Our customers build assembly machines that pick and place small parts. They want an electric servo parallel gripper, so that opening and grip force can be set from the machine's program.

1. Volume: 600 a year.
2. Opening changes by 20 mm in all. Both jaws move equally about a fixed centre.
3. Grip: 50 N a jaw at the finger mounting face, and at least 40 N on fingers 50 mm long. It must hold for as long as the cycle asks, uncooled, in a hall of up to 35 °C.
4. Payload: 0.5 kg including fingers.
5. Full stroke onto a part within 0.25 s.
6. Lost motion on reversal: at most 0.25 mm at the finger face.
7. Static limits for each jaw: 150 N along the gripper's axis, 100 N sideways; 22 Nm about the line of travel, 9 Nm about the sideways axis, 17 Nm about the gripper's axis.
8. At most 55 x 55 mm and 65 mm high without the lead, and 500 g with lead and plug, because it rides on fast axes.
9. Mounting: four M5 screws on a 38 mm square, with 8 mm centring sleeves. The screws are fitted from the gripper's side.
10. Finger blanks: a 10 H7 groove, 2.5 mm deep, along the travel; two M3 screws 15 mm apart with 5 mm centring sleeves.
11. Customers keep their 24 V three-phase servo controllers in the cabinet. These need 5 V incremental position signals and a 24 V normally closed reference signal, through one lead of at least 300 mm with a 12-pole M17 plug.
12. Protection: IP40.
13. A trapped part can be freed by hand with the power off.
14. Factory cost: 600 euros or less.
15. We are a precision engineering firm with machining, grinding and sheet-metal departments. Regular suppliers do castings, mouldings, sintered parts, gears, heat treatment, plating and electronics.

# The design

**What the grip and the clock ask for**

Two jaws at 50 N need 100 N of thrust before friction. Each jaw travels 10 mm. If it meets the part at 20 mm/s over the last millimetre, that takes 0.05 s and leaves 0.2 s for the other 9 mm, so the jaws must run at 45 mm/s or more. At 40 N and a friction of 0.15, two fingers carry 2 x 40 x 0.15 = 12 N, enough for 0.5 kg accelerated upwards at 14 m/s². The hardest static load is the 22 Nm that tries to roll a jaw out of its guide.

**A screw beside the motor**

I choose a motor 22 mm across and 26 long, which gives 0.01 Nm/A and holds 1.4 A at standstill: 0.014 Nm.

It could turn a pinion between two racks directly. At a pitch radius of 4.5 mm, 100 N takes 0.45 Nm, a reduction of 32:1. Jaws and racks take 16.2 mm of height, an upright motor with its encoder 34.3 and a flange 7. Within 65 mm that leaves 7.5 mm for the gearhead, which is too little.

A ball screw gives most of the reduction in one step. In line with the motor, though, motor and encoder take 34.3 mm, the bearing pair with its shoulder 9, and nut with travel 22. That is 65.3 mm against a limit of 55. So the screw lies below the motor, parallel to the jaws, and a spur pair joins them at one end.

The line of centres leans 26 degrees. This brings the screw within 3.5 mm of the first jaw's midline; directly below the motor it would be 10.6 mm away.

**Ratio, thrust and speed**

The screw is 4 x 1 mm and the gears have 27 and 54 teeth of module 0.4. Thrust is 2π x 0.014 Nm x 2 x 0.875 / 0.001 m = 154 N, which leaves 54 N for friction. A 1:1 pair would give 77 N and fail. At the 3.6 A peak the thrust is 396 N, against static ratings of 790 N for the screw and 1,000 N for its preloaded pair of angular contact bearings. A small bearing floats at the gear end.

A motor turn moves each jaw 0.5 mm, so 75 mm/s takes 9,000 rpm; the motor allows 10,000.

**One motor for two jaws**

A second motor and screw would double the dearest bought parts, which works against the cost aim. The nut drives the first jaw. An 18-tooth pinion of module 0.5 between two equal racks drives the second the other way. The jaws lie side by side, 18 mm apart, so fingers are cranked 9 mm to meet in the middle.

Racks and pinion are case-hardened 16MnCr5. The pinion runs on a bronze bush and a hardened axle.

**Plain slides that resist rolling**

Miniature ball rails run more easily, but a size that takes 22 Nm in roll has a carriage about 27 mm wide. Two fill 54 of the 55 mm and leave no walls, and they cost more. I use T-shaped jaws, 38 mm long, in slots cut straight into the housing.

In roll, the head bears on one lip and the opposite roof strip, about 12 mm apart: 22 Nm / 0.012 m = 1.8 kN. On the lip's side the weakest section is the 3.6 mm web between the slots, which an inner lip loads about 2.8 mm off its middle: 1,800 x 2.8 / (38 x 3.6² / 6) + 1,800 / (38 x 3.6) = 75 MPa. The guide housing is therefore 7075 with hard anodised slots, and the jaws are hardened and ground. Play is 0.06 mm before coating and 0.035 after.

**A nut that pushes but doesn't steer**

A nut bolted to the jaw would fight the slides over alignment. Here it carries a plate with two ears, level with the screw's axis, in a fork on the first rack. The ears have 0.03 mm of play along the thrust and are free to shift sideways and in height.

**Three housings from bar**

The body splits into guide housing, drive housing and flange, so each room can be milled from an open side. Die casting would still leave slots and bores to machine. At an assumed 20,000 euros a tool, two housings would add 67 euros of tooling to each of the first year's 600 grippers. Milling from bar wins. Drive housing and flange are 6061, and the end covers are laser-cut sheet.

The corners are cut back to a waist of 29 mm so that the M5 heads fit under the flange. Paste fills the 0.1 mm round the motor and carries its heat into the body.

**Position, reference and hand drive**

A magnet on the motor's rear shaft faces a Hall encoder board giving incremental signals. An inductive switch sees a flag on the second rack. The motor's front shaft end is slotted and reached through the rear cover; a turn changes the opening by 1 mm.

**One lead through the flange**

The 7.2 mm lead lies in a slot in the flange. A clamp grips its shield ferrule, and the housing's edge stops the ferrule against a pull. Phases, signals and earth part in front of the clamp and end in plugs and a ring lug on the drive housing, so no wire hangs on the flange.

**Building and servicing it**

Jaws go into their slots first, then racks, pinion, fork and flag from above. The screw is fed in from the front through carrier, floating bearing and wheel, followed by the bearing pair and retainer. The motor, with its encoder, goes into the drive housing, which is lowered on. The motor pinion is tightened through a side hole. Lead, flange and covers follow. The switch can be reset with only the front cover off.

**Check against the brief**

- Opening: met, 20 mm; hard stops lie 0.5 mm beyond each end of a jaw's stroke.
- Grip: to be tested. I estimate 55 N at the face and 44 N on 50 mm fingers; the controller limits it to 50 N.
- Continuous hold: to be tested; estimated at 3.5 W and 20 K of warming.
- Payload: to be tested with the grip.
- Stroke time: to be tested; 9/75 + 1/20 = 0.17 s plus acceleration.
- Lost motion: to be tested; estimated just under 0.2 mm at the second jaw, with rocking.
- Static limits: to be tested. The slot's roof thins to 1.2 mm under the large gear, so that spot comes first.
- Size: met, 50 x 50 x 59 mm.
- Mass: met, 420 g calculated.
- Mounting: pattern and access met with M5 x 12 screws and a short-armed key. They reach 12 - 7 = 5 mm past the flange, less the plate's sleeve seat; that thread's hold must be worked out. The pockets under the flange are 20 mm high, too low for M5 x 16.
- Fingers, supply and plug: met. A 10 g7 rib stands out 3 mm for the 2.5 mm groove, M3 threads and 5 H7 seats lie 15 mm apart, and the 12 pins carry all supplies and signals. The lead reaches about 350 mm with its plug.
- IP40: to be tested. There are no seals, only close covers.
- Freeing by hand: met; the slotted shaft undoes even a grip at peak current with no more than the motor's 0.036 Nm.
- Cost: not costed; parts, machining and assembly must be added up against the 600 euros before release. One motor, plain slides and housings without tooling serve it.

One weak spot I don't accept without a guard: there is no brake, so without current a part may drop, or fly off a fast axis and hit someone. This stays open: the manual must warn of it and call for a guard round the machine that stops such a part, and the customers must be asked whether they can fit one. If they can't, the gripper needs a brake.

Other weak spots are open too: the stops have no buffer, and a crash at full speed can harm the screw. They need one, unless the customers' controllers can cap the speed there; that is still to be asked. If only the second jaw is blocked, up to 396 N passes through one pinion tooth: 396 / (2.9 x 0.5 x 0.31) = 880 MPa. The pinion's axle then takes 792 N about 2 mm above its 2.5 mm pin, some 1,000 MPa in bending. Both need a test, and first a check against the hardened steels' strength; if they fall short, peak current must come down or pinion and pin must grow.

design.py (build123d, millimetres) builds the pieces and their assembly, and ends with product, the parts list, where each made piece names the folder of its shop programs. Its other words: bodies: what moves as one, the first standing still; joins: how the copies of a body hold; joints: a tree, each at 0 in the pose drawn; couples: gears, screws, belts and cables; cables: drawn only; order: each copy with the way it comes from, and how far; show: about six seconds of the product at work; stands: false if it is held, hung or bolted down; mounted: what a wall, door or bench holds; yearly: how many are made in a year; spec: the ratings, loads, sizes and flows of such a product; drives: what moves each axis; tools: tool points with their payload; unit: two parts of one bought reducer or screw. Part 1 of 2:

FILE: design.py
"""Electric servo parallel gripper, 20 mm stroke, 50 N a jaw.

A servo motor turns a ball screw through a 2:1 spur pair. The ball nut floats in a fork on the first jaw,
and a pinion between two racks moves the second jaw the other way: a motor turn changes the opening by 1 mm.
x runs along the jaws toward the cable; the finger faces lie at z = 0.
"""

import math

from build123d import *


# Body
LENGTH, WIDTH = 50, 46
BOTTOM_Z, LEDGE_Z, SEAM_Z, FLANGE_Z, TOP_Z = 3, 13, 30, 52, 59
BEVEL = 4  # flange corners and the body's lower edges
WAIST, POCKET_X, POCKET_Z, POCKET_R = 29, 12, 32, 2.5  # corner pockets for the mounting screws' heads
COVER_T = 1.9
COVER_GAP = 0.2  # to ledge and flange, for the cut edge's scatter
END_X = LENGTH / 2 - COVER_T
COVER_SCREWS = [(-11.5, 46.5), (11.5, 46.5), (-19, 22.5), (19, 22.5)]
COVER_THREAD = 4.8

# Holes and fits
PITCH = {1.6: 0.35, 2: 0.4, 3: 0.5, 4: 0.7, 7: 0.75}
FINE_D, FINE_PITCH = 4, 0.5  # M4 x 0.5 on the ball screw's end and the switch's barrel
CLEAR = {1.6: 1.8, 2: 2.2, 3: 3.4}
SINK_D = {1.6: 3.5, 2: 4.4}  # countersinks for ISO 14581
HEAD_SEAT_D, HEAD_SEAT_DEPTH = 6, 3.5  # counterbore for ISO 4762 M3
LEAD = 0.3  # lead-in chamfer
POINT_ANGLE, REAM_STOCK, REAM_RUN = 140, 0.2, 0.6
PRESS, SLIP = 0.02, 0.02
CORNER_R = 2.5  # milled inside corners

GRID, MOUNT_D, SLEEVE_D, SLEEVE_DEPTH = 38, 5.3, 8, 1.8
TIE_SCREWS = [(x, y) for x in (-8, 8) for y in (-20.5, 20.5)]
TIE_L, TIE_THREAD = 35, 10.5
SLOT_W, SLOT_X, CABLE_Z = 8, -4, 54
CLAMP_X, CLAMP_SPAN, CLAMP_SEAT_D, CLAMP_SEAT_DEPTH = -11, 12, 4.3, 2.4
WIRE_ROOM_X, WIRE_ROOM_W = (-22.8, -14.5), 22
THROAT_W = 7.4  # lets the flange down over the cable
SEAM_DOWELS, FLANGE_DOWELS = [(-2, -20), (-2, 20)], [(2, -20), (2, 20)]  # off centre, so that the housings fit one way only
DOWEL_D, DOWEL_L, DOWEL_IN, DOWEL_SEAT, DOWEL_PLAY = 3, 8, 4.5, 4, 0.03

# Jaws and their T-slots. Hard anodising takes 0.025 of the 0.06 of play, in height and in width.
JAW_Y, JAW_L, STROKE = 9, 38, 5
RIB_W = 9.99  # 10 g7
NECK_W, TEE_W, TEE_Z, RELIEF_Z = 10.05, 14.4, (6, 10), 10.2
LIP_BEVEL = 0.3  # clears the corner that the grinding wheel leaves under the jaw's head
HEAD_W, HEAD_Z = 14, (6.03, 9.97)
FINGER_SPAN, FINGER_THREAD, FINGER_SEAT_D, FINGER_SEAT_DEPTH = 15, 6, 5, 1.3  # M3 and 5 H7 centring sleeves
END_THREAD_Z, JAW_BEVEL = 3, 0.6
UNDERCUT_Z, UNDERCUT_DEPTH = (5.33, 5.93), 0.3  # run-out for the grinding wheel under the head
KEY_W, KEY_Z = 6, 8.8  # cross groove that clocks and drives the rack's foot
RACK_PILOT_D, RACK_PILOT_H, RACK_PILOT_SEAT = 5, 1.2, 1.5  # the pilot under the foot fixes the depth of mesh

# Racks and pinion
MODULE, PRESSURE_ANGLE, BACKLASH = 0.5, 20, 0.025
PINION_TEETH, PINION_W = 18, 2.9
PINION_R = MODULE * PINION_TEETH / 2
RACK_L, RACK_BACK, RACK_Z, RACK_GAPS = 12, 3.5, (12.8, 16.2), 9
RACK_LINE = JAW_Y - PINION_R  # pitch line, from the jaw's middle
FOOT_L, FOOT_W = KEY_W - SLIP, 6
SPIGOT_D, SPIGOT_H, SPIGOT_SEAT, RIDER_SPAN, RIDER_T, RIDER_SCREW = 4, 1, 1.2, 8, 2, 1.6  # fork and flag ride on the racks
OVERTRAVEL, WINDOW_W, WINDOW_R = 0.5, 9.4, 1.7  # the windows' ends are the hard stops
WINDOW_L = FOOT_L + 2 * (STROKE + OVERTRAVEL)
FLOOR_Z = 12.5
AXLE_PIN_D, AXLE_PIN_L, AXLE_L, AXLE_HEAD_D, AXLE_HEAD_T = 2.5, 6, 3.5, 5, 0.6
BUSH_BORE, BUSH_D, BUSH_L, BUSH_RIM_D, BUSH_RIM_T, BUSH_PLAY = 3.5, 5, 3.4, 6, 0.5, 0.03
BUSH_Z = FLOOR_Z + (AXLE_L - BUSH_L) / 2
SMALL_LEAD = 0.2

# Motor
MOTOR_Y, MOTOR_Z, MOTOR_X = 1.6, 37.5, 14.5
MOTOR_D, MOTOR_L, PILOT_D, REAR_PILOT_D, PILOT_H, MOTOR_PCD, REAR_PCD = 22, 26, 10, 9, 1, 17, 14
MOTOR_REAR_X = MOTOR_X - MOTOR_L
MOTOR_SCREWS = [(MOTOR_Y + MOTOR_PCD / 2 * math.cos(a), MOTOR_Z + MOTOR_PCD / 2 * math.sin(a)) for a in map(math.radians, (90, 210, 330))]
ROTOR_D, ROTOR_L, MOTOR_THREAD = 11, 17, 4.4
SHAFT_D, SHAFT_FLAT, SHAFT_END_X, MANUAL_D = 3, 1, 24.6, 3.6  # the slotted shaft end is the manual drive
SHOULDER_D, SHOULDER_OUT = 4, 0.3  # the shaft's two shoulders stand out of the pilots and stop pinion and magnet holder

# Spur pair
GEAR_MODULE, MOTOR_TEETH, GEAR_TEETH = 0.4, 27, 54
GEAR_RATIO = GEAR_TEETH / MOTOR_TEETH
GEAR_X, GEAR_END_X, GEAR_W, MOTOR_PINION_W = 16.3, 22.7, 2.5, 3
MOTOR_PINION_X = MOTOR_X + PILOT_H + SHOULDER_OUT
HUB_D, HUB_FILLET, COLLAR_D, COLLAR_L, SET_IN = 8, 0.6, 3.9, 0.2, 1.8
GEAR_BACKLASH = 0.08  # the two shafts lie in two housings
CENTRES, LEAN = GEAR_MODULE * (MOTOR_TEETH + GEAR_TEETH) / 2, 26
MOTOR_TURN = 180  # the motor pinion's set screw faces the service hole
SCREW_TURN = 90 - LEAN + (270 - LEAN - MOTOR_TURN) / GEAR_RATIO - 180 / GEAR_TEETH  # tooth in gap

# Ball screw 4 x 1 and its bearings
SCREW_Y = MOTOR_Y - CENTRES * math.sin(math.radians(LEAN))
SCREW_Z = MOTOR_Z - CENTRES * math.cos(math.radians(LEAN))
SCREW_D, SCREW_LEAD, SCREW_ENDS, SCREW_COLLAR_D = 4, 1, (-22.9, GEAR_END_X), 6
NUT_D, NUT_L, NUT_FLATS, NOSE_D, NOSE_L = 9, 8, 8, 7, 4
FIXED_D, FIXED_W = 11, 4  # two 719/4 angular contact bearings, face to face, in an H7 bore
ABUTMENT_D, ABUTMENT_T = 9.4, 1  # the housing's shoulder for them, which lets the ball nut through
FLOAT_D, FLOAT_W = 6, 2.5  # MR63; its outer ring slides in an H7 bore
NIP = 0.2  # even the narrowest pair stands proud, so that the retainer closes its ground-in preload
RETAINER_T, RETAINER_R, RETAINER_BORE, RETAINER_ARM, RETAINER_END_R, RETAINER_THREAD = 1.9, 6.6, 9, 8, 3.3, 4.8
RETAINER_SCREWS = [(SCREW_Y + s * RETAINER_ARM * math.cos(math.radians(LEAN)), SCREW_Z - s * RETAINER_ARM * math.sin(math.radians(LEAN))) for s in (-1, 1)]

# The nut's carrier pushes the fork by two ears level with the screw's axis, and is free to shift and tilt in it
EAR_SPAN, EAR_H, EAR_R, EAR_FLOAT, EAR_PLAY = 17, 2, 1.6, 0.25, 0.03
CARRIER_T = NOSE_L - EAR_PLAY
FORK_END_X, FORK_SLOT_X, PRONG_X, PRONG_T, PRONG_OVER = 8, 2.2, 0, 2, 1.5
FORK_RIB_Y, FORK_RIB_H, FORK_RELIEF_Y, FORK_RELIEF = 6.9, 3.2, 6.2, 0.7
FORK_Y, FORK_Z = SCREW_Y + JAW_Y, SCREW_Z - RACK_Z[1]  # the screw's axis, from the rack's top
NUT_X = FORK_SLOT_X + EAR_PLAY / 2

# Rooms in the guide housing
CAVITY_X, CAVITY_W, CAVITY_R = (-11.7, GEAR_X - FLOAT_W), 34, 3.5  # its corners clear the fork at both hard stops
ABUTMENT_X = CAVITY_X[0] - ABUTMENT_T
FIXED_X = ABUTMENT_X - 2 * FIXED_W
RECESS_X, RECESS_W, RECESS_Z = FIXED_X + NIP, 33.6, 15.5
BOSS_X, BOSS_Y = -15.7, 4  # the thinner wall that holds the switch
GEAR_ROOM_X, GEAR_ROOM_R, GEAR_ROOM_Y = GEAR_X - COLLAR_L, 11.5, 10.5
SUMP_L, SUMP_Z = 16, 11.4  # the gear dips behind the cover's ledge
CRADLE_D = 22.6  # clears the motor

# Rooms in the drive housing
MOTOR_ROOM_D = 22.2  # heat-conducting paste fills the gap round the motor's can
WALL_X, PINION_ROOM_R = 17, 10.9
BOARD_ROOM_X, BOARD_ROOM_W, BOARD_ROOM_Z, HATCH_W = -16, 26, 43.5, 18.4
NEST_X, NEST_W, NEST_Z = (-14.7, -8), 17.8, 46.5  # the cable clamp waits here for its screws
WAY_X, WAY_Y, WAY_Z = -5, (6, 13.6), 48.8  # ways for the wires, on both sides of the clamp
PLUG_BAY_X, PLUG_BAY_Y, PLUG_BAY_Z = (-10.5, 11), (-17.2, -4.6), 47.5
EARTH_BAY_X, EARTH_BAY_Y, EARTH_AT, EARTH_THREAD = (-10.5, 0), (9, 15.8), (-3.5, 12.4), 4.1
SERVICE_X, PLUG_THREAD = 17, 5.2

# Reference switch
SWITCH_L, SWITCH_Y, SWITCH_Z, SWITCH_GAP = 12, 10.5, 21.5, 0.7
FLAG_T, FLAG_H = 1.5, 8
SWITCH_X = -FLAG_T / 2 - STROKE - SWITCH_GAP

# Encoder
MAGNET_D, MAGNET_T, MAGNET_GAP = 6, 2.5, 0.4  # about 50 mT at the chip, which takes 35 to 70
HOLDER_D, HOLDER_L, MAGNET_SEAT_D, SHAFT_SHORT = 7.7, 5.8, 6.1, 0.1
SPACER_T = PILOT_H + SHOULDER_OUT + HOLDER_L + MAGNET_GAP
SPACER_R, SPACER_END_R = 6.1, 2.8
BOARD_T, BOARD_X = 0.8, MOTOR_REAR_X - SPACER_T
BOARD_OUTLINE = [(-10.9, -9.4), (-3.6, -9.4), (-3.6, -7), (9.6, -7), (9.6, 4), (6.5, 4), (6.5, 9.4), (-6.5, 9.4), (-6.5, 4), (-10.9, 4)]
BOARD_R = 0.6
SOCKETS = {8: (0, 6.1, 180), 3: (MOTOR_Y - JAW_Y, -6.1, 0)}  # poles: place and turn on the board
SH_BACK, SH_MOUTH, SH_H, SH_IN, SH_OUT = 1.7, 2.6, 2.9, 3, 2  # JST SH

# In-line connector on the motor's leads
PHASE_W, PHASE_H, PHASE_L, PHASE_WALL, PHASE_PITCH, PHASE_IN, PHASE_OUT = 7.8, 4.2, 6, 0.8, 2, 4, 2.5
PHASE_AT = (-0.5, -13.1, PLUG_BAY_Z + PHASE_H / 2)  # the socket's mouth

# Cable
CABLE_D, FERRULE_L = 7.2, 6.5
JACKET_X = NEST_X[1] - FERRULE_L
BED_Z = CABLE_Z + (SLOT_W - CABLE_D) / 2  # the jacket lies on the housing, whose end stops the ferrule against a pull
CLAMP_ENDS, CLAMP_L, CLAMP_Z = (-3.5, 2.8), 17.5, (46.8, 51.7)
CLAMP_RIB, CLAMP_STEP = 2.1, 2  # a rib stiffens it behind the motor
LUG_SHEET, LUG_REACH = 0.5, 6.5  # earth lug
M17_D, M17_L, M17_NOSE_D, M17_NOSE_L, M17_NUT_L, M17_WELL = 21, 52, 17, 12, 13, 6
M17_TURN, M17_DIP = 222, 14
M17_AT = (35, 64, M17_L * math.sin(math.radians(M17_DIP)) + M17_NOSE_D / 2 * math.cos(math.radians(M17_DIP)))

MIN_Z = (Align.CENTER, Align.CENTER, Align.MIN)
MAX_Z = (Align.CENTER, Align.CENTER, Align.MAX)
FRONT, REAR, NEAR, UNDER = (0, -90, 0), (0, 90, 0), (90, 0, 0), (180, 0, 0)  # the way a face looks


def point(d):
    """Height of a drill's point."""
    return d / 2 / math.tan(math.radians(POINT_ANGLE / 2))


def tap_run(d):
    """How far the core hole runs on under a blind thread."""
    return 2 * PITCH[d]


def bore(d, depth, lead=0):
    """A flat-bottomed hole at the current locations, with a lead-in."""
    Cylinder(d / 2, depth, align=MAX_Z, mode=Mode.SUBTRACT)
    if lead:
        Cone(d / 2, d / 2 + lead, lead, align=MAX_Z, mode=Mode.SUBTRACT)


def drilled(d, depth):
    bore(d, depth)
    with Locations((0, 0, -depth)):
        Cone(0, d / 2, point(d), align=MAX_Z, mode=Mode.SUBTRACT)


def tapped(d, depth):
    bore(d, depth)
    drilled(d - PITCH[d], depth + tap_run(d))


def reamed(d, depth, lead=LEAD):
    bore(d, depth, lead)
    drilled(round(d - REAM_STOCK, 1), depth + REAM_RUN)


def countersunk(d, depth):
    bore(CLEAR[d], depth, (SINK_D[d] - CLEAR[d]) / 2)


def panel(xs, ys, r=0, mode=Mode.ADD):
    """A rectangle between the given limits in the current sketch."""
    with Locations((sum(xs) / 2, sum(ys) / 2)):
        if r:
            RectangleRounded(abs(xs[1] - xs[0]), abs(ys[1] - ys[0]), r, mode=mode)
        else:
            Rectangle(abs(xs[1] - xs[0]), abs(ys[1] - ys[0]), mode=mode)


def block(xs, ys, zs, mode=Mode.ADD):
    with Locations((sum(xs) / 2, sum(ys) / 2, sum(zs) / 2)):
        Box(abs(xs[1] - xs[0]), abs(ys[1] - ys[0]), abs(zs[1] - zs[0]), mode=mode)


def both(size):
    return -size / 2, size / 2


def half_section(points):
    """A turned piece's outline as (radius, z)."""
    with BuildSketch(Plane.XZ) as section:
        Polygon(*points, align=None)
    return section.sketch


def lozenge(r, end_r, arm):
    """A two-bolt flange's outline."""
    a = math.acos((r - end_r) / arm)
    waist, tip = (r * math.cos(a), r * math.sin(a)), (arm + end_r * math.cos(a), end_r * math.sin(a))
    with BuildSketch() as outline:
        with BuildLine():
            for s in (1, -1):
                ThreePointArc((-s * waist[0], s * waist[1]), (0, s * r), (s * waist[0], s * waist[1]))
                Line((s * waist[0], s * waist[1]), (s * tip[0], s * tip[1]))
                ThreePointArc((s * tip[0], s * tip[1]), (s * (arm + end_r), 0), (s * tip[0], -s * tip[1]))
                Line((s * tip[0], -s * tip[1]), (s * waist[0], -s * waist[1]))
        make_face()
    return outline.sketch


def gear_outline(module, teeth, backlash):
    """Involute teeth; one stands on +x."""
    pitch_r = module * teeth / 2
    base_r, root_r, tip_r = pitch_r * math.cos(math.radians(PRESSURE_ANGLE)), pitch_r - 1.25 * module, pitch_r + module
    flank_r = max(base_r, root_r)
    involute = lambda r: math.tan(math.acos(min(base_r / r, 1))) - math.acos(min(base_r / r, 1))
    half = lambda r: (math.pi * module - backlash) / 4 / pitch_r + involute(pitch_r) - involute(r)
    at = lambda r, a: (r * math.cos(a), r * math.sin(a))
    step = 2 * math.pi / teeth
    with BuildSketch() as outline:
        with BuildLine():
            for a in (k * step for k in range(teeth)):
                for s in (-1, 1):
                    if root_r < flank_r:
                        Line(at(root_r, a + s * half(flank_r)), at(flank_r, a + s * half(flank_r)))
                    ThreePointArc(*(at(r, a + s * half(r)) for r in (flank_r, pitch_r, tip_r)))
                ThreePointArc(at(tip_r, a - half(tip_r)), at(tip_r, a), at(tip_r, a + half(tip_r)))
                ThreePointArc(at(root_r, a + half(flank_r)), at(root_r, a + step / 2), at(root_r, a + step - half(flank_r)))
        make_face()
    return outline.sketch


def cable_bed(x0, x1, z):
    """The round way that the cable lies in."""
    with Locations(Location(((x0 + x1) / 2, 0, z), REAR)):
        Cylinder(SLOT_W / 2, x1 - x0, mode=Mode.SUBTRACT)


def cover_threads(above_seam):
    for x, way in ((-END_X, FRONT), (END_X, REAR)):
        with Locations(*[Location((x, y, z), way) for y, z in COVER_SCREWS if (z > SEAM_Z) == above_seam]):
            tapped(2, COVER_THREAD)


# Made pieces. The three housings share the product's origin.


def make_flange():
    with BuildPart() as flange:
        with BuildSketch(Plane.XY.offset(FLANGE_Z)) as outline:
            Rectangle(LENGTH, LENGTH)
            chamfer(outline.vertices(), BEVEL)
        extrude(amount=TOP_Z - FLANGE_Z)
        with BuildSketch(Plane.XY.offset(CABLE_Z)):
            with Locations((SLOT_X + LENGTH / 2, 0)):
                SlotCenterToCenter(LENGTH, SLOT_W)
        extrude(amount=TOP_Z - CABLE_Z, mode=Mode.SUBTRACT)
        cable_bed(sum(WIRE_ROOM_X) / 2, LENGTH, CABLE_Z)
        block((SLOT_X, LENGTH), both(THROAT_W), (FLANGE_Z, CABLE_Z), Mode.SUBTRACT)
        # The cable runs on under the skin to its clamp
        block((sum(WIRE_ROOM_X) / 2, SLOT_X), both(SLOT_W), (FLANGE_Z, CABLE_Z), Mode.SUBTRACT)
        with Locations((SLOT_X, 0, CABLE_Z)):
            bore(SLOT_W, CABLE_Z - FLANGE_Z)
        with BuildSketch(Plane.XY.offset(FLANGE_Z)):
            panel(WIRE_ROOM_X, both(WIRE_ROOM_W), CORNER_R)
        extrude(amount=CABLE_Z + SLOT_W / 2 - FLANGE_Z, mode=Mode.SUBTRACT)
        with Locations((0, 0, TOP_Z)):
            with GridLocations(GRID, GRID, 2, 2):
                CounterBoreHole(MOUNT_D / 2, SLEEVE_D / 2, SLEEVE_DEPTH)
            with Locations(*TIE_SCREWS):
                CounterBoreHole(CLEAR[3] / 2, HEAD_SEAT_D / 2, HEAD_SEAT_DEPTH)
            with Locations(*[(CLAMP_X, y) for y in both(CLAMP_SPAN)]):
                CounterBoreHole(CLEAR[2] / 2, CLAMP_SEAT_D / 2, CLAMP_SEAT_DEPTH)
        with Locations(*[Location((x, y, FLANGE_Z), UNDER) for x, y in FLANGE_DOWELS]):
            reamed(DOWEL_D + DOWEL_PLAY, DOWEL_SEAT)
    return flange.part


def make_drive_housing():
    with BuildPart() as housing:
        block((-END_X, END_X), both(WIDTH), (SEAM_Z, FLANGE_Z))
        for y in (-WAIST / 2, WIDTH / 2):
            with BuildSketch(Plane.XZ.offset(-y)):
                for s in (-1, 1):
                    panel((s * POCKET_X, s * LENGTH), (POCKET_Z, FLANGE_Z), POCKET_R)
            extrude(amount=(WIDTH - WAIST) / 2, mode=Mode.SUBTRACT)
        cable_bed(NEST_X[1] - CORNER_R, END_X, BED_Z)
        # From the front: motor and encoder board
        with Locations(Location((-END_X, MOTOR_Y, MOTOR_Z), FRONT)):
            bore(MOTOR_ROOM_D, END_X + MOTOR_X)
        with BuildSketch(Plane.YZ.offset(-END_X)):
            panel(both(BOARD_ROOM_W), (LEDGE_Z, BOARD_ROOM_Z), CORNER_R)
            panel(both(HATCH_W), (SEAM_Z, FLANGE_Z))
        extrude(amount=END_X + BOARD_ROOM_X, mode=Mode.SUBTRACT)
        with Locations(Location((MOTOR_X, MOTOR_Y, MOTOR_Z), FRONT)):
            bore(PILOT_D, WALL_X - MOTOR_X, LEAD)
        with Locations(*[Location((MOTOR_X, y, z), FRONT) for y, z in MOTOR_SCREWS]):
            bore(CLEAR[2], WALL_X - MOTOR_X)
        # From the rear: the spur pair
        with BuildSketch(Plane.YZ.offset(WALL_X)):
            with Locations((MOTOR_Y, MOTOR_Z)):
                Circle(PINION_ROOM_R)
            with Locations((SCREW_Y, SCREW_Z)):
                Circle(GEAR_ROOM_R)
            panel((MOTOR_Y - PINION_ROOM_R, MOTOR_Y + PINION_ROOM_R), (SCREW_Z, MOTOR_Z))
        extrude(amount=END_X - WALL_X, mode=Mode.SUBTRACT)
        # Service hole over the motor pinion's set screw
        with Locations(Location((SERVICE_X, -WAIST / 2, MOTOR_Z), NEAR)):
            bore(4, PLUG_THREAD)
            bore(4 - PITCH[4], WAIST / 2)
        # From above: the cable clamp's nest, ways for the wires, bays for the motor's connector and the earth lug
        with BuildSketch(Plane.XY.offset(NEST_Z)):
            panel(NEST_X, both(NEST_W), CORNER_R)
            panel((-LENGTH, CLAMP_X), both(2 * WAY_Y[0]))
        extrude(amount=FLANGE_Z - NEST_Z, mode=Mode.SUBTRACT)
        with BuildSketch(Plane.XY.offset(WAY_Z)):
            for s in (-1, 1):
                panel((-LENGTH, WAY_X), (s * WAY_Y[0], s * WAY_Y[1]), CORNER_R)
            panel(EARTH_BAY_X, EARTH_BAY_Y, CORNER_R)
        extrude(amount=FLANGE_Z - WAY_Z, mode=Mode.SUBTRACT)
        with BuildSketch(Plane.XY.offset(PLUG_BAY_Z)):
            panel(PLUG_BAY_X, PLUG_BAY_Y, CORNER_R)
        extrude(amount=FLANGE_Z - PLUG_BAY_Z, mode=Mode.SUBTRACT)
        with Locations((*EARTH_AT, WAY_Z)):
            tapped(2, EARTH_THREAD)
        with Locations(*[(x, y, FLANGE_Z) for x, y in TIE_SCREWS]):
            bore(CLEAR[3], FLANGE_Z - SEAM_Z)
        with Locations(*[(x, y, FLANGE_Z) for x, y in FLANGE_DOWELS]):
            reamed(DOWEL_D - PRESS, DOWEL_IN)
        with Locations(*[Location((x, y, SEAM_Z), UNDER) for x, y in SEAM_DOWELS]):
            reamed(DOWEL_D + DOWEL_PLAY, DOWEL_SEAT)
        cover_threads(above_seam=True)
    return housing.part


def make_guide_housing():
    with BuildPart() as housing:
        with BuildSketch(Plane.YZ) as section:
            panel(both(WIDTH), (BOTTOM_Z, SEAM_Z))
            chamfer(section.vertices().group_by(Axis.Y)[0], BEVEL)
            for y in (-JAW_Y, JAW_Y):
                panel((y - NECK_W / 2, y + NECK_W / 2), (0, RELIEF_Z), mode=Mode.SUBTRACT)
                panel((y - TEE_W / 2, y + TEE_W / 2), TEE_Z, mode=Mode.SUBTRACT)
            lips = section.vertices().filter_by(lambda v: math.isclose(v.Y, TEE_Z[0]) and math.isclose(abs(abs(v.X) - JAW_Y), NECK_W / 2))
            chamfer(lips, LIP_BEVEL)
        extrude(amount=LENGTH / 2, both=True)
        for s in (-1, 1):
            block((s * END_X, s * LENGTH), both(WIDTH), (LEDGE_Z, SEAM_Z), Mode.SUBTRACT)
        # Cavity for racks and ball nut
        with BuildSketch(Plane.XY.offset(FLOOR_Z)):
            panel(CAVITY_X, both(CAVITY_W), CAVITY_R)
        extrude(amount=SEAM_Z - FLOOR_Z, mode=Mode.SUBTRACT)
        with BuildSketch(Plane.XY.offset(RELIEF_Z)):
            with Locations((0, -JAW_Y), (0, JAW_Y)):
                RectangleRounded(WINDOW_L, WINDOW_W, WINDOW_R)
        extrude(amount=FLOOR_Z - RELIEF_Z, mode=Mode.SUBTRACT)
        with Locations((0, 0, FLOOR_Z)):
            reamed(AXLE_PIN_D, AXLE_PIN_L + SMALL_LEAD, SMALL_LEAD)
        # From the front: the bearing pair's seat, retainer and switch
        for ys, x in ((both(RECESS_W), RECESS_X), ((BOSS_Y, RECESS_W / 2), BOSS_X)):
            with BuildSketch(Plane.YZ.offset(-END_X)):
                panel(ys, (RECESS_Z, FLANGE_Z), CORNER_R)
            extrude(amount=END_X + x, mode=Mode.SUBTRACT)
        with Locations(Location((RECESS_X, SCREW_Y, SCREW_Z), FRONT)):
            bore(FIXED_D, ABUTMENT_X - RECESS_X, LEAD)
            bore(ABUTMENT_D, -RECESS_X)
        with Locations(*[Location((RECESS_X, y, z), FRONT) for y, z in RETAINER_SCREWS]):
            tapped(2, RETAINER_THREAD)
        with Locations(Location((BOSS_X, SWITCH_Y, SWITCH_Z), FRONT)):
            bore(FINE_D, SWITCH_L)
        # At the rear: the spur gear's room and the motor's cradle
        with BuildSketch(Plane.XY.offset(LEDGE_Z)):
            panel((GEAR_ROOM_X, LENGTH), (SCREW_Y - GEAR_ROOM_R, GEAR_ROOM_Y), CAVITY_R)
        extrude(amount=SEAM_Z - LEDGE_Z, mode=Mode.SUBTRACT)
        with BuildSketch(Plane.XY.offset(SUMP_Z)):
            with Locations((END_X - CORNER_R, SCREW_Y)):
                SlotOverall(SUMP_L, 2 * CORNER_R, rotation=90)
        extrude(amount=LEDGE_Z - SUMP_Z, mode=Mode.SUBTRACT)
        with Locations(Location((END_X, MOTOR_Y, MOTOR_Z), REAR)):
            bore(CRADLE_D, END_X)
        with Locations(Location((GEAR_ROOM_X, SCREW_Y, SCREW_Z), REAR)):
            bore(FLOAT_D, FLOAT_W, LEAD)
        with Locations(*[(x, y, SEAM_Z) for x, y in TIE_SCREWS]):
            tapped(3, TIE_THREAD)
        with Locations(*[(x, y, SEAM_Z) for x, y in SEAM_DOWELS]):
            reamed(DOWEL_D - PRESS, DOWEL_IN)
        cover_threads(above_seam=False)
    return housing.part


def cover_outline():
    side = [(WIDTH / 2, LEDGE_Z + COVER_GAP), (WIDTH / 2, POCKET_Z), (WAIST / 2, POCKET_Z), (WAIST / 2, FLANGE_Z - COVER_GAP)]
    return side + [(-y, z) for y, z in reversed(side)]


def make_front_cover():
    with BuildPart() as cover:
        with BuildSketch():
            Polygon(*cover_outline(), align=None)
        extrude(amount=COVER_T)
        with Locations(*[(y, z, COVER_T) for y, z in COVER_SCREWS]):
            countersunk(2, COVER_T)
    return cover.part


def make_rear_cover():
    with BuildPart() as cover:
        add(make_front_cover())
        with Locations((0, CABLE_Z, COVER_T)):
            bore(SLOT_W, COVER_T)
        with Locations((MOTOR_Y, MOTOR_Z, COVER_T)):  # manual drive
            bore(MANUAL_D, COVER_T)
    return cover.part


def make_jaw():
    with BuildPart() as jaw:
        with BuildSketch(Plane.YZ):
            panel(both(RIB_W), (0, HEAD_Z[0]))
            panel(both(HEAD_W), HEAD_Z)
        extrude(amount=JAW_L / 2, both=True)
        # Both ends lead into the slot and ride up on its grease
        chamfer(jaw.faces().filter_by(Axis.X).edges().filter_by(lambda e: e.center().Z > 0), LEAD)
        for s in (-1, 1):
            block(both(LENGTH), (s * (RIB_W / 2 - UNDERCUT_DEPTH), s * RIB_W), UNDERCUT_Z, Mode.SUBTRACT)
        with BuildSketch(Plane.XZ):
            Polygon((JAW_L / 2 - JAW_BEVEL, 0), (JAW_L / 2, 0), (JAW_L / 2, JAW_BEVEL), align=None)
        extrude(amount=RIB_W, both=True, mode=Mode.SUBTRACT)
        block(both(KEY_W), both(HEAD_W), (KEY_Z, HEAD_Z[1]), Mode.SUBTRACT)
        chamfer(jaw.edges().filter_by(Axis.Y).group_by(Axis.Z)[-1].filter_by_position(Axis.X, -KEY_W, KEY_W), LEAD)
        with Locations((0, 0, KEY_Z)):
            bore(RACK_PILOT_D, RACK_PILOT_SEAT)
        with Locations(*[Location((x, 0, 0), UNDER) for x in both(FINGER_SPAN)]):
            bore(FINGER_SEAT_D, FINGER_SEAT_DEPTH)
            tapped(3, FINGER_THREAD)
        with Locations(Location((0, 0, 0), UNDER)):
            CounterBoreHole(CLEAR[3] / 2, HEAD_SEAT_D / 2, HEAD_SEAT_DEPTH)
        with Locations(Location((JAW_L / 2, 0, END_THREAD_Z), REAR)):
            tapped(3, FINGER_THREAD)
    return jaw.part


def spigot(d, height):
    """A pilot with a lead-in, which hangs under the current location."""
    Cylinder((d - SLIP) / 2, height - LEAD, align=MAX_Z)
    with Locations((0, 0, LEAD - height)):
        Cone((d - SLIP) / 2 - LEAD, (d - SLIP) / 2, LEAD, align=MAX_Z)


def make_rack():
    """Stands over the jaw's origin, its teeth toward +y."""
    tooth_pitch, slope = math.pi * MODULE, math.tan(math.radians(PRESSURE_ANGLE))
    gap = (tooth_pitch + BACKLASH) / 4
    with BuildPart() as rack:
        block(both(FOOT_L), both(FOOT_W), (KEY_Z, RACK_Z[0]))
        with Locations((0, 0, KEY_Z)):
            spigot(RACK_PILOT_D, RACK_PILOT_H)
        with BuildSketch(Plane.XY.offset(RACK_Z[0])):
            panel(both(RACK_L), (-RACK_BACK, RACK_LINE + MODULE))
            with Locations((0, RACK_LINE)):
                with GridLocations(tooth_pitch, 0, RACK_GAPS, 1):
                    Polygon(*[(s * (gap + h * slope), h) for s, h in ((-1, -1.25 * MODULE), (1, -1.25 * MODULE), (1, MODULE), (-1, MODULE))], align=None, mode=Mode.SUBTRACT)
        extrude(amount=RACK_Z[1] - RACK_Z[0])
        with Locations((0, 0, RACK_Z[1])):
            bore(SPIGOT_D, SPIGOT_SEAT, SMALL_LEAD)
            bore(3, RACK_Z[1] - KEY_Z + RACK_PILOT_H)
            with GridLocations(RIDER_SPAN, 0, 2, 1):
                bore(RIDER_SCREW, RACK_Z[1] - RACK_Z[0])
    return rack.part


def rider_fixing():
    """Spigot and two screw holes, which hold a piece on a rack."""
    spigot(SPIGOT_D, SPIGOT_H)
    with Locations(*[(x, 0, RIDER_T) for x in both(RIDER_SPAN)]):
        countersunk(RIDER_SCREW, RIDER_T)


def make_nut_fork():
    xs, ys, top = (-RACK_L / 2, FORK_END_X), (FORK_Y - EAR_SPAN / 2, FORK_Y + EAR_SPAN / 2), FORK_Z + PRONG_OVER
    slot = (FORK_SLOT_X, FORK_SLOT_X + NOSE_L)
    with BuildPart() as fork:
        block(xs, ys, (0, RIDER_T))
        block(xs, (FORK_RIB_Y, ys[1]), (0, FORK_RIB_H))
        for y, s in zip(ys, (1, -1)):
            block((PRONG_X, FORK_END_X), (y, y + s * PRONG_T), (0, top))
        block(slot, ys, (FORK_Z - EAR_H / 2 - EAR_FLOAT, top), Mode.SUBTRACT)
        chamfer(fork.edges().filter_by(Axis.Y).group_by(Axis.Z)[-1].filter_by_position(Axis.X, slot[0] - LEAD, slot[1] + LEAD), LEAD)
        block(xs, (FORK_RELIEF_Y, ys[1]), (0, FORK_RELIEF), Mode.SUBTRACT)  # passes over the axle's head
        rider_fixing()
    return fork.part


def carrier_outline():
    with BuildSketch() as outline:
        Circle(NUT_D / 2)
        Rectangle(EAR_SPAN, EAR_H)
        fillet(outline.vertices().filter_by_position(Axis.X, -NUT_D / 2, NUT_D / 2), EAR_R)
    return outline.sketch


def make_nut_carrier():
    with BuildPart() as carrier:
        extrude(carrier_outline(), amount=CARRIER_T)
        Hole(NOSE_D / 2)
    return carrier.part


def make_switch_flag():
    with BuildPart() as flag:
        block(both(RACK_L), (-RACK_BACK, RACK_BACK), (0, RIDER_T))
        block(both(FLAG_T), (-RACK_BACK, RACK_BACK), (0, FLAG_H))
        rider_fixing()
    return flag.part


def make_pinion():
    with BuildPart() as pinion:
        extrude(gear_outline(MODULE, PINION_TEETH, BACKLASH), amount=PINION_W)
        with Locations(Location((0, 0, 0), UNDER)):
            bore(BUSH_D, PINION_W, LEAD)
    return pinion.part


def make_pinion_bush():
    r = (BUSH_D + PRESS) / 2
    with BuildPart() as bush:
        revolve(half_section([(0, 0), (BUSH_RIM_D / 2, 0), (BUSH_RIM_D / 2, BUSH_RIM_T), (r, BUSH_RIM_T), (r, BUSH_L - SMALL_LEAD), (r - SMALL_LEAD, BUSH_L), (0, BUSH_L)]), Axis.Z)
        with Locations((0, 0, BUSH_L)):
            bore(BUSH_BORE, BUSH_L, SMALL_LEAD)
    return bush.part


def make_pinion_axle():
    pin, journal, top = (AXLE_PIN_D + PRESS) / 2, (BUSH_BORE - BUSH_PLAY) / 2, AXLE_L + AXLE_HEAD_T
    with BuildPart() as axle:
        revolve(half_section([(0, -AXLE_PIN_L), (pin - LEAD, -AXLE_PIN_L), (pin, LEAD - AXLE_PIN_L), (pin, 0), (journal, 0), (journal, AXLE_L), (AXLE_HEAD_D / 2, AXLE_L), (AXLE_HEAD_D / 2, top), (0, top)]), Axis.Z)
    return axle.part


def hubbed_gear(teeth, width, length, collar=0):
    """A gear of the spur pair, with a set screw's thread in its hub."""
    with BuildPart() as gear:
        extrude(Plane.XY.offset(length - width) * gear_outline(GEAR_MODULE, teeth, GEAR_BACKLASH), amount=width)
        with Locations((0, 0, collar)):
            Cylinder(HUB_D / 2, length - width - collar, align=MIN_Z)
        if collar:  # bears on an inner ring only
            Cylinder(COLLAR_D / 2, collar, align=MIN_Z)
        hub_edges = gear.edges().filter_by(GeomType.CIRCLE).filter_by(lambda e: math.isclose(e.radius, HUB_D / 2))
        fillet(hub_edges.sort_by(Axis.Z)[-1], HUB_FILLET)
        with Locations(Location((0, 0, 0), UNDER)):
            bore(SHAFT_D, length, SMALL_LEAD)
        with Locations(Location((HUB_D / 2, 0, SET_IN), REAR)):
            bore(2, HUB_D / 2)
    return gear.part


def make_spur_gear():
    return hubbed_gear(GEAR_TEETH, GEAR_W, GEAR_END_X - GEAR_X, COLLAR_L)


def make_motor_pinion():
    return hubbed_gear(MOTOR_TEETH, MOTOR_PINION_W, GEAR_END_X - MOTOR_PINION_X)


def make_bearing_retainer():
    with BuildPart() as retainer:
        extrude(lozenge(RETAINER_R, RETAINER_END_R, RETAINER_ARM), amount=RETAINER_T)
        Hole(RETAINER_BORE / 2)
        with Locations(*[(x, 0, RETAINER_T) for x in both(2 * RETAINER_ARM)]):
            countersunk(2, RETAINER_T)
    return retainer.part


def make_cable_clamp():
    with BuildPart() as clamp:
        with BuildSketch():
            panel(CLAMP_ENDS, both(CLAMP_L), CORNER_R)
        extrude(amount=CLAMP_Z[1] - CLAMP_Z[0])
        block((CLAMP_ENDS[0] + CLAMP_RIB, CLAMP_ENDS[1]), both(CLAMP_L), (0, CLAMP_STEP), Mode.SUBTRACT)
        with Locations(Location((0, 0, CABLE_Z - CLAMP_Z[0]), REAR)):
            Cylinder(SLOT_W / 2, CLAMP_L, mode=Mode.SUBTRACT)
        with GridLocations(0, CLAMP_SPAN, 1, 2):
            Hole(1)
    return clamp.part


def make_magnet_holder():
    with BuildPart() as holder:
        Cylinder(HOLDER_D / 2, HOLDER_L, align=MAX_Z)
        bore(MAGNET_SEAT_D, MAGNET_T, SMALL_LEAD)
        with Locations(Location((0, 0, -HOLDER_L), UNDER)):
            bore(SHAFT_D + SLIP, HOLDER_L, SMALL_LEAD)
    return holder.part


def make_encoder_spacer():
    with BuildPart() as spacer:
        extrude(lozenge(SPACER_R, SPACER_END_R, REAR_PCD / 2), amount=SPACER_T)
        with Locations((0, 0, SPACER_T)):  # sits on the motor's rear pilot
            bore(REAR_PILOT_D, SPACER_T, LEAD)
        with GridLocations(REAR_PCD, 0, 2, 1):
            Hole(CLEAR[2] / 2)
    return spacer.part


def board_outline():
    with BuildSketch() as outline:
        Polygon(*BOARD_OUTLINE, align=None)
        fillet(outline.vertices(), BOARD_R)
    return outline.sketch


def make_encoder_board():
    with BuildPart() as board:
        extrude(board_outline(), amount=BOARD_T)
        with GridLocations(REAR_PCD, 0, 2, 1):
            Hole(CLEAR[2] / 2)
    return board.part


# Bought pieces


def make_motor_case():
    with BuildPart() as case:
        Cylinder(MOTOR_D / 2, MOTOR_L, align=MAX_Z)
        chamfer(case.edges().filter_by(GeomType.CIRCLE), LEAD)
        with Locations(Location((0, 0, 0), UNDER)):
            spigot(PILOT_D, PILOT_H)
        with Locations((0, 0, -MOTOR_L)):
            spigot(REAR_PILOT_D, PILOT_H)
        Hole(SHOULDER_D / 2 + SLIP)
        with Locations((0, 0, -MOTOR_L / 2)):
            Cylinder(ROTOR_D / 2 + 0.3, ROTOR_L + 0.1, mode=Mode.SUBTRACT)  # the stator's bore
        with Locations(*[(y - MOTOR_Y, z - MOTOR_Z, 0) for y, z in MOTOR_SCREWS]):
            bore(2, MOTOR_THREAD)
        with Locations(*[Location((x, 0, -MOTOR_L), UNDER) for x in both(REAR_PCD)]):
            bore(2, MOTOR_THREAD)
    return case.part


def make_motor_rotor():
    front, rear = SHAFT_END_X - MOTOR_X, -MOTOR_L - SPACER_T + MAGNET_GAP + MAGNET_T + SHAFT_SHORT
    set_screw = MOTOR_PINION_X + SET_IN - MOTOR_X
    with BuildPart() as rotor:
        with Locations((0, 0, rear)):
            Cylinder(SHAFT_D / 2, front - rear, align=MIN_Z)
        chamfer(rotor.edges().filter_by(GeomType.CIRCLE), LEAD)
        with Locations((0, 0, -MOTOR_L / 2)):
            Cylinder(SHOULDER_D / 2, MOTOR_L + 2 * (PILOT_H + SHOULDER_OUT))
            Cylinder(ROTOR_D / 2, ROTOR_L)
        block((SHAFT_FLAT, SHAFT_D), both(SHAFT_D), (set_screw - 1.3, set_screw + 1.3), Mode.SUBTRACT)
        block(both(0.6), both(SHAFT_D), (front - 1, front), Mode.SUBTRACT)  # screwdriver slot
    return rotor.part


def make_ball_screw():
    with BuildPart() as screw:
        for d, start, end in ((SCREW_D, SCREW_ENDS[0], CAVITY_X[1]), (SHAFT_D, CAVITY_X[1], SCREW_ENDS[1]), (SCREW_COLLAR_D, ABUTMENT_X, CAVITY_X[0])):
            with Locations((0, 0, start)):
                Cylinder(d / 2, end - start, align=MIN_Z)
        ends = screw.edges().filter_by(GeomType.CIRCLE).group_by(Axis.Z)
        chamfer(ends[0] + ends[-1], SMALL_LEAD)
        block((SHAFT_FLAT, SHAFT_D), both(SHAFT_D), (GEAR_X + SET_IN - 1.3, SCREW_ENDS[1]), Mode.SUBTRACT)
    return screw.part


def make_ball_nut():
    with BuildPart() as nut:
        Cylinder(NUT_D / 2, NUT_L, align=MAX_Z)
        Cylinder(NOSE_D / 2, NOSE_L, align=MIN_Z)
        chamfer(nut.edges().group_by(Axis.Z)[-1] + nut.edges().group_by(Axis.Z)[0], LEAD)
        with BuildSketch(Plane.XY.offset(-NUT_L)):  # six spanner flats
            Circle(NUT_D)
            RegularPolygon(NUT_FLATS / 2, 6, major_radius=False, mode=Mode.SUBTRACT)
        extrude(amount=NUT_L / 2, mode=Mode.SUBTRACT)
        Hole(SCREW_D / 2 + SLIP)
    return nut.part


def make_inner_ring(shaft_d, d, width):
    with BuildPart() as ring:
        Cylinder(d / 2, width, align=MIN_Z)
        Hole(shaft_d / 2)
    return ring.part


def make_outer_ring(inner_d, shield_d, d, width):
    with BuildPart() as ring:
        Cylinder(d / 2, width, align=MIN_Z)
        with Locations((0, 0, width), Location((0, 0, 0), UNDER)):
            bore(shield_d, LEAD)
        Hole(inner_d / 2 + 0.05)
    return ring.part


def make_encoder_magnet():
    with BuildPart() as magnet:
        Cylinder(MAGNET_D / 2, MAGNET_T, align=MIN_Z)
    return magnet.part


def make_reference_switch():
    with BuildPart() as switch:
        Cylinder(FINE_D / 2, SWITCH_L, align=MAX_Z)
        chamfer(switch.edges().filter_by(GeomType.CIRCLE), SMALL_LEAD)
    return switch.part


def make_socket(poles):
    """JST SH, side entry; the mouth looks toward -y."""
    with BuildPart() as socket:
        block(both(poles + 2), (-SH_MOUTH, SH_BACK), (0, SH_H))
        block(both(poles + 0.8), (-SH_MOUTH, SH_IN - SH_MOUTH), (0.6, SH_H - 0.5), Mode.SUBTRACT)
        block(both(0.8), (-SH_MOUTH, SH_IN - SH_MOUTH), (0.3, 0.6), Mode.SUBTRACT)  # keyway
    return socket.part


def make_plug(poles):
    with BuildPart() as plug:
        block(both(poles + 0.8 + PRESS), (-SH_MOUTH - SH_OUT, SH_IN - SH_MOUTH), (0.6, SH_H - 0.5))
        block(both(0.8), (-SH_MOUTH, SH_IN - SH_MOUTH), (0.3, 0.6))  # key
        block(both(poles + 2), (-SH_MOUTH - SH_OUT, -SH_MOUTH - 1), (0.6, SH_H))  # grip
    return plug.part


def make_motor_socket():
    w, h = PHASE_W - 2 * PHASE_WALL, PHASE_H - 2 * PHASE_WALL
    with BuildPart() as socket:
        block(both(PHASE_W), both(PHASE_H), (0, PHASE_L))
        block(both(w), both(h), (0, PHASE_IN), Mode.SUBTRACT)
        block((0.5, 1.5), (0, PHASE_H), (0, PHASE_IN), Mode.SUBTRACT)  # keyway
    return socket.part


def make_motor_plug():
    w, h = PHASE_W - 2 * PHASE_WALL, PHASE_H - 2 * PHASE_WALL
    with BuildPart() as plug:
        block(both(w + PRESS), both(h), (-PHASE_OUT, PHASE_IN))
        block((0.5, 1.5), (0, h / 2 + 0.6), (-PHASE_OUT, PHASE_IN))  # key
        block(both(PHASE_W), (-h / 2, PHASE_H / 2), (-PHASE_OUT, 1 - PHASE_OUT))  # grip
    return plug.part


def make_earth_lug():
    with BuildPart() as lug:
        with BuildSketch():
            Circle(2.1)
            panel((-LUG_REACH, 0), both(1.6))
            Circle(CLEAR[2] / 2, mode=Mode.SUBTRACT)
        extrude(amount=LUG_SHEET)
        with Locations(Location((-LUG_REACH, 0, 1.1), REAR)):
            Cylinder(1.05, 3.5, align=MIN_Z)
    return lug.part


def make_shield_ferrule():
    with BuildPart() as ferrule:
        Cylinder(SLOT_W / 2, FERRULE_L, align=MIN_Z)
        Hole(CABLE_D / 2)
    return ferrule.part


def make_connector_shell():
    r, body = M17_D / 2, M17_L - M17_NOSE_L
    with BuildPart() as shell:
        revolve(half_section([(0, 0), (r - 0.3, 0), (r - 0.3, M17_NUT_L), (r, M17_NUT_L), (r, body - 0.7), (r - 0.7, body), (M17_NOSE_D / 2, body), (M17_NOSE_D / 2, M17_L), (0, M17_L)]), Axis.Z)
        fillet(shell.edges().filter_by(GeomType.CIRCLE).group_by(Axis.Z)[0], 2)
        for s in (-1, 1):  # spanner flats
            block((s * (r - 1), s * r), both(M17_D), (0, 7.5), Mode.SUBTRACT)
            block(both(M17_D), (s * (r - 1), s * r), (M17_NUT_L + 3, M17_NUT_L + 10), Mode.SUBTRACT)
        with Locations(*[(0, 0, M17_NUT_L - k) for k in (1, 2.5, 4)]):  # rings on the gland nut
            Torus(r - 0.2, 0.4, mode=Mode.SUBTRACT)
        with Locations((0, 0, M17_L)):
            bore(M17_NOSE_D - 2, M17_L - M17_NUT_L, LEAD)
        Hole(CABLE_D / 2)
    return shell.part


def make_connector_insert():
    with BuildPart() as insert:
        with Locations((0, 0, M17_NUT_L)):
            Cylinder(M17_NOSE_D / 2 - 1, M17_L - M17_NUT_L - 0.5, align=MIN_Z)
        with Locations((0, 0, M17_L)):
            for r, count in ((5.7, 9), (2.2, 3)):
                with PolarLocations(r, count):
                    bore(2.2, M17_WELL)
                    with Locations((0, 0, -M17_WELL)):
                        Cylinder(0.5, M17_WELL - 1.5, align=MIN_Z)
        block((-M17_NOSE_D / 2, 2 - M17_NOSE_D / 2), both(1.2), (M17_L - M17_WELL, M17_L), Mode.SUBTRACT)  # keyway
    return insert.part


def shank(d, length):
    Cylinder(d / 2, length - 0.12 * d, align=MAX_Z)
    with Locations((0, 0, -length)):
        Cone(0.38 * d, d / 2, 0.12 * d, align=MIN_Z)


def hexagon(across):
    return RegularPolygon(across / 2, 6, major_radius=False)


def six_lobes(d):
    """Hexalobular recess: T6 in M2, T5 in M1.6."""
    across = {1.6: 1.48, 2: 1.75}[d]
    with BuildSketch() as recess:
        Circle(across / 2)
        with PolarLocations(0.57 * across, 6):
            Circle(0.2 * across, mode=Mode.SUBTRACT)
    return recess.sketch


def make_cap_screw(d, length):
    """ISO 4762."""
    head_d, key = {2: (3.8, 1.5), 3: (5.5, 2.5)}[d]
    with BuildPart() as screw:
        Cylinder(head_d / 2, d, align=MIN_Z)
        chamfer(screw.edges().group_by(Axis.Z)[-1], d / 12)
        shank(d, length)
        with BuildSketch(Plane.XY.offset(d)):
            hexagon(key)
        extrude(amount=-0.55 * d, mode=Mode.SUBTRACT)
    return screw.part


def make_set_screw(d, length):
    """ISO 4026."""
    with BuildPart() as screw:
        shank(d, length)
        with BuildSketch():
            hexagon({2: 0.9, 4: 2}[d])
        extrude(amount=-0.39 * d, mode=Mode.SUBTRACT)
    return screw.part


def make_sunk_screw(d, length):
    """ISO 14581."""
    rim, head = SINK_D[d] / 2 - 0.1, (SINK_D[d] - d) / 2
    with BuildPart() as screw:
        revolve(half_section([(0, 0), (rim, 0), (rim, -0.1), (d / 2, -head), (0, -head)]), Axis.Z)
        shank(d, length)
        extrude(six_lobes(d), amount=-0.4 * d, mode=Mode.SUBTRACT)
    return screw.part


def make_pan_screw(length):
    """ISO 14583 M2."""
    with BuildPart() as screw:
        Cylinder(2, 1.6, align=MIN_Z)
        fillet(screw.edges().group_by(Axis.Z)[-1], 0.5)
        shank(2, length)
        extrude(Plane.XY.offset(1.6) * six_lobes(2), amount=-0.8, mode=Mode.SUBTRACT)
    return screw.part


def make_lock_nut():
    """ISO 4035 M4 x 0.5."""
    with BuildPart() as nut:
        with BuildSketch():
            hexagon(7)
        extrude(amount=2)
        revolve(half_section([(0, 0), (3.5, 0), (4.1, 0.45), (4.1, 1.55), (3.5, 2), (0, 2)]), Axis.Z, mode=Mode.INTERSECT)
        Hole(FINE_D / 2)
    return nut.part


def make_dowel():
    with BuildPart() as dowel:
        Cylinder(DOWEL_D / 2, DOWEL_L, align=MIN_Z)
        chamfer(dowel.edges().filter_by(GeomType.CIRCLE), LEAD)
    return dowel.part


def along_x(x, y, z, turn=0):
    """Lays a piece's z along the product's +x, its x along +y, and turns it about that axis."""
    return Pos(x, y, z) * Plane.YZ.location * Rot(0, 0, turn)


def on_motor(x, turn=0):
    return along_x(x, MOTOR_Y, MOTOR_Z, turn)


def on_screw(x, turn=0):
    return along_x(x, SCREW_Y, SCREW_Z, turn)

ABOUT_FACE = Rot(0, 180, 0)
JAWS = [Pos(0, -JAW_Y, 0), Rot(0, 0, 180) * Pos(0, -JAW_Y, 0)]
COVERS = [Rot(0, 0, 180) * along_x(END_X, 0, 0), along_x(END_X, 0, 0)]
GEARS = [on_motor(MOTOR_PINION_X, MOTOR_TURN), on_screw(GEAR_X, SCREW_TURN)]
PAIR = [on_screw(FIXED_X + k * FIXED_W) for k in (1, 0)]
BOARD = on_motor(BOARD_X) * ABOUT_FACE
SOCKET_AT = {poles: BOARD * Pos(x, y, BOARD_T) * Rot(0, 0, turn) for poles, (x, y, turn) in SOCKETS.items()}
CONNECTOR = Pos(*M17_AT) * Rot(0, 0, M17_TURN) * Rot(0, M17_DIP, 0) * along_x(0, 0, 0, 30)

if __name__ == "__main__":
    jaw, rack, dowel, lock_nut = make_jaw(), make_rack(), make_dowel(), make_lock_nut()
    inner_ring, outer_ring = make_inner_ring(SCREW_D, 6.2, FIXED_W), make_outer_ring(6.2, 9, FIXED_D, FIXED_W)
    tie_screw, jaw_screw, motor_screw = make_cap_screw(3, TIE_L), make_cap_screw(3, 10), make_cap_screw(2, 6)
    sunk_6, rider_screw, gear_screw = make_sunk_screw(2, 6), make_sunk_screw(RIDER_SCREW, 5), make_set_screw(2, 3)
    pan_4, pan_8, pan_12 = make_pan_screw(4), make_pan_screw(8), make_pan_screw(12)
    assembly = Compound(children=[
        Location() * make_guide_housing(),  # Guide housing-1
        Location() * make_drive_housing(),  # Drive housing-1
        Location() * make_flange(),  # Flange-1
        COVERS[0] * make_front_cover(),  # Front cover-1
        COVERS[1] * make_rear_cover(),  # Rear cover-1
        *[side * Pos(y, z, COVER_T) * sunk_6 for side in COVERS for y, z in COVER_SCREWS],  # Cover screw
        *[Pos(x, y, TOP_Z - HEAD_SEAT_DEPTH) * tie_screw for x, y in TIE_SCREWS],  # Flange screw
        *[Pos(x, y, z - DOWEL_IN) * dowel for z, places in ((SEAM_Z, SEAM_DOWELS), (FLANGE_Z, FLANGE_DOWELS)) for x, y in places],  # Dowel
        *[side * jaw for side in JAWS],  # Jaw
        *[side * rack for side in JAWS],  # Rack
        *[side * Location((0, 0, HEAD_SEAT_DEPTH), UNDER) * jaw_screw for side in JAWS],  # Jaw screw
        Pos(0, -JAW_Y, RACK_Z[1]) * make_nut_fork(),  # Nut fork-1
        on_screw(NUT_X) * make_nut_carrier(),  # Nut carrier-1
        Pos(0, JAW_Y, RACK_Z[1]) * make_switch_flag(),  # Switch flag-1
        *[side * Pos(x, 0, RACK_Z[1] + RIDER_T) * rider_screw for side in JAWS for x in both(RIDER_SPAN)],  # Rack screw
        Pos(0, 0, BUSH_Z + BUSH_RIM_T) * Rot(0, 0, 180 / PINION_TEETH) * make_pinion(),  # Pinion-1
        Pos(0, 0, BUSH_Z) * make_pinion_bush(),  # Pinion bush-1
        Pos(0, 0, FLOOR_Z) * make_pinion_axle(),  # Pinion axle-1
        on_screw(0, SCREW_TURN) * make_ball_screw(),  # Ball screw-1
        on_screw(NUT_X) * make_ball_nut(),  # Ball nut-1
        *[place * inner_ring for place in PAIR],  # Fixed bearing inner ring
        *[place * outer_ring for place in PAIR],  # Fixed bearing outer ring
        on_screw(CAVITY_X[1]) * make_inner_ring(SHAFT_D, 4, FLOAT_W),  # Floating bearing inner ring-1
        on_screw(CAVITY_X[1]) * make_outer_ring(4, 5.2, FLOAT_D, FLOAT_W),  # Floating bearing outer ring-1
        *[place * ABOUT_FACE * lock_nut for place in (on_screw(FIXED_X), along_x(BOSS_X, SWITCH_Y, SWITCH_Z))],  # Lock nut
        on_screw(FIXED_X, -LEAN) * ABOUT_FACE * make_bearing_retainer(),  # Bearing retainer-1
        *[Location((FIXED_X - RETAINER_T, y, z), FRONT) * sunk_6 for y, z in RETAINER_SCREWS],  # Retainer screw
        GEARS[0] * make_motor_pinion(),  # Motor pinion-1
        GEARS[1] * make_spur_gear(),  # Spur gear-1
        *[place * Location((HUB_D / 2, 0, SET_IN), REAR) * gear_screw for place in GEARS],  # Gear set screw
        on_motor(MOTOR_X) * make_motor_case(),  # Motor case-1
        on_motor(MOTOR_X, MOTOR_TURN) * make_motor_rotor(),  # Motor rotor-1
        *[Location((WALL_X, y, z), REAR) * motor_screw for y, z in MOTOR_SCREWS],  # Motor screw
        Location((SERVICE_X, -WAIST / 2, MOTOR_Z), NEAR) * make_set_screw(4, 4),  # Service plug-1
        on_motor(BOARD_X + MAGNET_GAP) * ABOUT_FACE * make_magnet_holder(),  # Magnet holder-1
        on_motor(BOARD_X + MAGNET_GAP) * make_encoder_magnet(),  # Encoder magnet-1
        on_motor(BOARD_X) * make_encoder_spacer(),  # Encoder spacer-1
        BOARD * make_encoder_board(),  # Encoder board-1
        *[BOARD * Pos(x, 0, BOARD_T) * pan_12 for x in both(REAR_PCD)],  # Board screw
        SOCKET_AT[8] * make_socket(8),  # Signal socket-1
        SOCKET_AT[8] * make_plug(8),  # Signal plug-1
        SOCKET_AT[3] * make_socket(3),  # Switch socket-1
        SOCKET_AT[3] * make_plug(3),  # Switch plug-1
        along_x(*PHASE_AT) * make_motor_socket(),  # Motor socket-1
        along_x(*PHASE_AT) * make_motor_plug(),  # Motor plug-1
        along_x(SWITCH_X, SWITCH_Y, SWITCH_Z) * make_reference_switch(),  # Reference switch-1
        Pos(*EARTH_AT, WAY_Z) * make_earth_lug(),  # Earth lug-1
        Pos(*EARTH_AT, WAY_Z + LUG_SHEET) * pan_4,  # Earth screw-1
        along_x(JACKET_X, 0, CABLE_Z) * make_shield_ferrule(),  # Shield ferrule-1
        Pos(CLAMP_X, 0, CLAMP_Z[0]) * make_cable_clamp(),  # Cable clamp-1
        *[Pos(CLAMP_X, y, TOP_Z - CLAMP_SEAT_DEPTH) * pan_8 for y in both(CLAMP_SPAN)],  # Clamp screw
        CONNECTOR * make_connector_shell(),  # Connector shell-1
        CONNECTOR * make_connector_insert(),  # Connector insert-1
    ])


def made(folder, material, finish):
    return {"folder": folder, "material": material, "finish": finish}


def bought(name, material, finish, **more):
    return {"bought": name, "material": material, "finish": finish, **more}


def thread(male, d, start, end, pitch=None):
    return {"male": male, "d": d, "pitch": pitch or PITCH[d], "from": list(start), "to": list(end)}


def torx_screw(d, length, sunk=False):
    standard, head = ("ISO 14581 countersunk", (SINK_D[d] - d) / 2) if sunk else ("ISO 14583 pan head", 0)
    return bought(f"{standard} M{d}x{length} hexalobular screw", "steel", "zinc steel", threads=[thread(True, d, (0, 0, -head), (0, 0, -length))])


def copies(name, *numbers):
    return [f"{name}-{k}" for k in numbers]


def put(names, way, travel):
    return {"put": names, "from": way, "travel": travel}


def wire(d, colour, *stations):
    return {"d": d, "finish": f"{colour} plastic", "through": [["frame", list(at), list(way)] for at, way in stations]}


def plug_pole(poles, k):
    """Where wire k enters an SH plug."""
    return tuple((SOCKET_AT[poles] * Pos(k - (poles - 1) / 2, -SH_MOUTH - SH_OUT, SH_H / 2)).position)


def phase_pole(k, x):
    """Where wire k enters the motor's plug or socket."""
    return PHASE_AT[0] + x, PHASE_AT[1] + (1 - k) * PHASE_PITCH, PHASE_AT[2]


def in_way(k, layer, x):
    """Wire k in the near way beside the clamp; the motor's leads lie under the cable's."""
    return x, -NEST_W / 2 - (k + 1) * WIRE_STEP, WAY_Z + (layer + 0.5) * WIRE_STEP


def phase_wire(k, colour, y, z):
    """From the jacket's end at y, z in a U round the clamp to the motor plug."""
    bend = (JACKET_X - 3.6 - k * WIRE_STEP, -6.5 - k / 2, FLANGE_Z + k / 2)
    return wire(WIRE_D, colour, ((JACKET_X, y, z), AHEAD), (bend, [0, -1, -0.4]), (in_way(k, 1, JACKET_X), BACK), (in_way(k, 1, CLAMP_X), BACK), (phase_pole(k, -PHASE_OUT), BACK))


def motor_lead(k, colour):
    """Up from the motor's rear face, past the clamp and the connector, and in a U into the socket."""
    y, z = MOTOR_Y - 7.5, MOTOR_Z + 5.7 - k * WIRE_STEP
    x, lane, low = BOARD_ROOM_X - 0.8 - k * WIRE_STEP, PLUG_BAY_Y[1] - (k + 0.5) * WIRE_STEP, PLUG_BAY_Z + WIRE_STEP / 2
    pole = phase_pole(k, PHASE_L)
    bend = (pole[0] + (lane - pole[1]) / 2, (lane + pole[1]) / 2, low + k * WIRE_STEP)
    return wire(WIRE_D, colour, ((MOTOR_REAR_X, y, z), AHEAD), ((x, y, NEST_Z), UP), ((x - 0.6, -HATCH_W / 2, in_way(k, 0, 0)[2] + 0.2), [0.4, -1, 0.1]), (in_way(k, 0, JACKET_X), BACK),
                (in_way(k, 0, NEST_X[1] - 1), [1, 0.3, 0]), ((PHASE_AT[0], lane, low), BACK), ((pole[0], lane, low), BACK), (bend, ASIDE), (pole, AHEAD))


def earth_wire(colour, y, z, x):
    """From the jacket's end at y, z in a U that reaches to x, into the earth lug."""
    barrel = (EARTH_AT[0] - LUG_REACH, EARTH_AT[1], WAY_Z + 1.1)
    return wire(WIRE_D, colour, ((JACKET_X, y, z), AHEAD), ((x, 7.5, FLANGE_Z - 1.2), [0, 1, -0.2]), (barrel, BACK))


def switch_wire(k, colour):
    """A service loop, which lets the plug out of its recess and the switch turn for setting."""
    pole, side = plug_pole(3, k), 0.8 * (1 - k)
    return wire(0.7, colour, ((SWITCH_X - SWITCH_L, SWITCH_Y + side, SWITCH_Z), AHEAD), ((pole[0] + side, SWITCH_Y + 3.5, SWITCH_Z - 1.5), [0, 0.4, -1]),
                ((pole[0] + side, SWITCH_Y, RECESS_Z + 0.8), ASIDE), ((pole[0] + side, SWITCH_Y - 3.5, SWITCH_Z - 1.5), UP), (pole, UP))


def thrust(torque):
    """N at the ball nut for the motor's N m."""
    return round(2000 * math.pi * torque * GEAR_RATIO / SCREW_LEAD * EFFICIENCY)


UP, DOWN, AHEAD, BACK, ASIDE = [0, 0, 1], [0, 0, -1], [-1, 0, 0], [1, 0, 0], [0, -1, 0]
WIRE_D, WIRE_STEP = 1, 1.1
PHASES = ["brown", "black", "grey"]
MOTOR = f"brushless servo motor {MOTOR_D} x {MOTOR_L}, 24 V, 0.01 Nm/A, 1.4 A held at standstill, 2.4 A at 30% duty, 3.6 A peak, 4500 rpm rated, 10000 rpm at most, slotted shaft"
HOLDING_TORQUE, PEAK_TORQUE, EFFICIENCY = 0.014, 0.036, 0.875
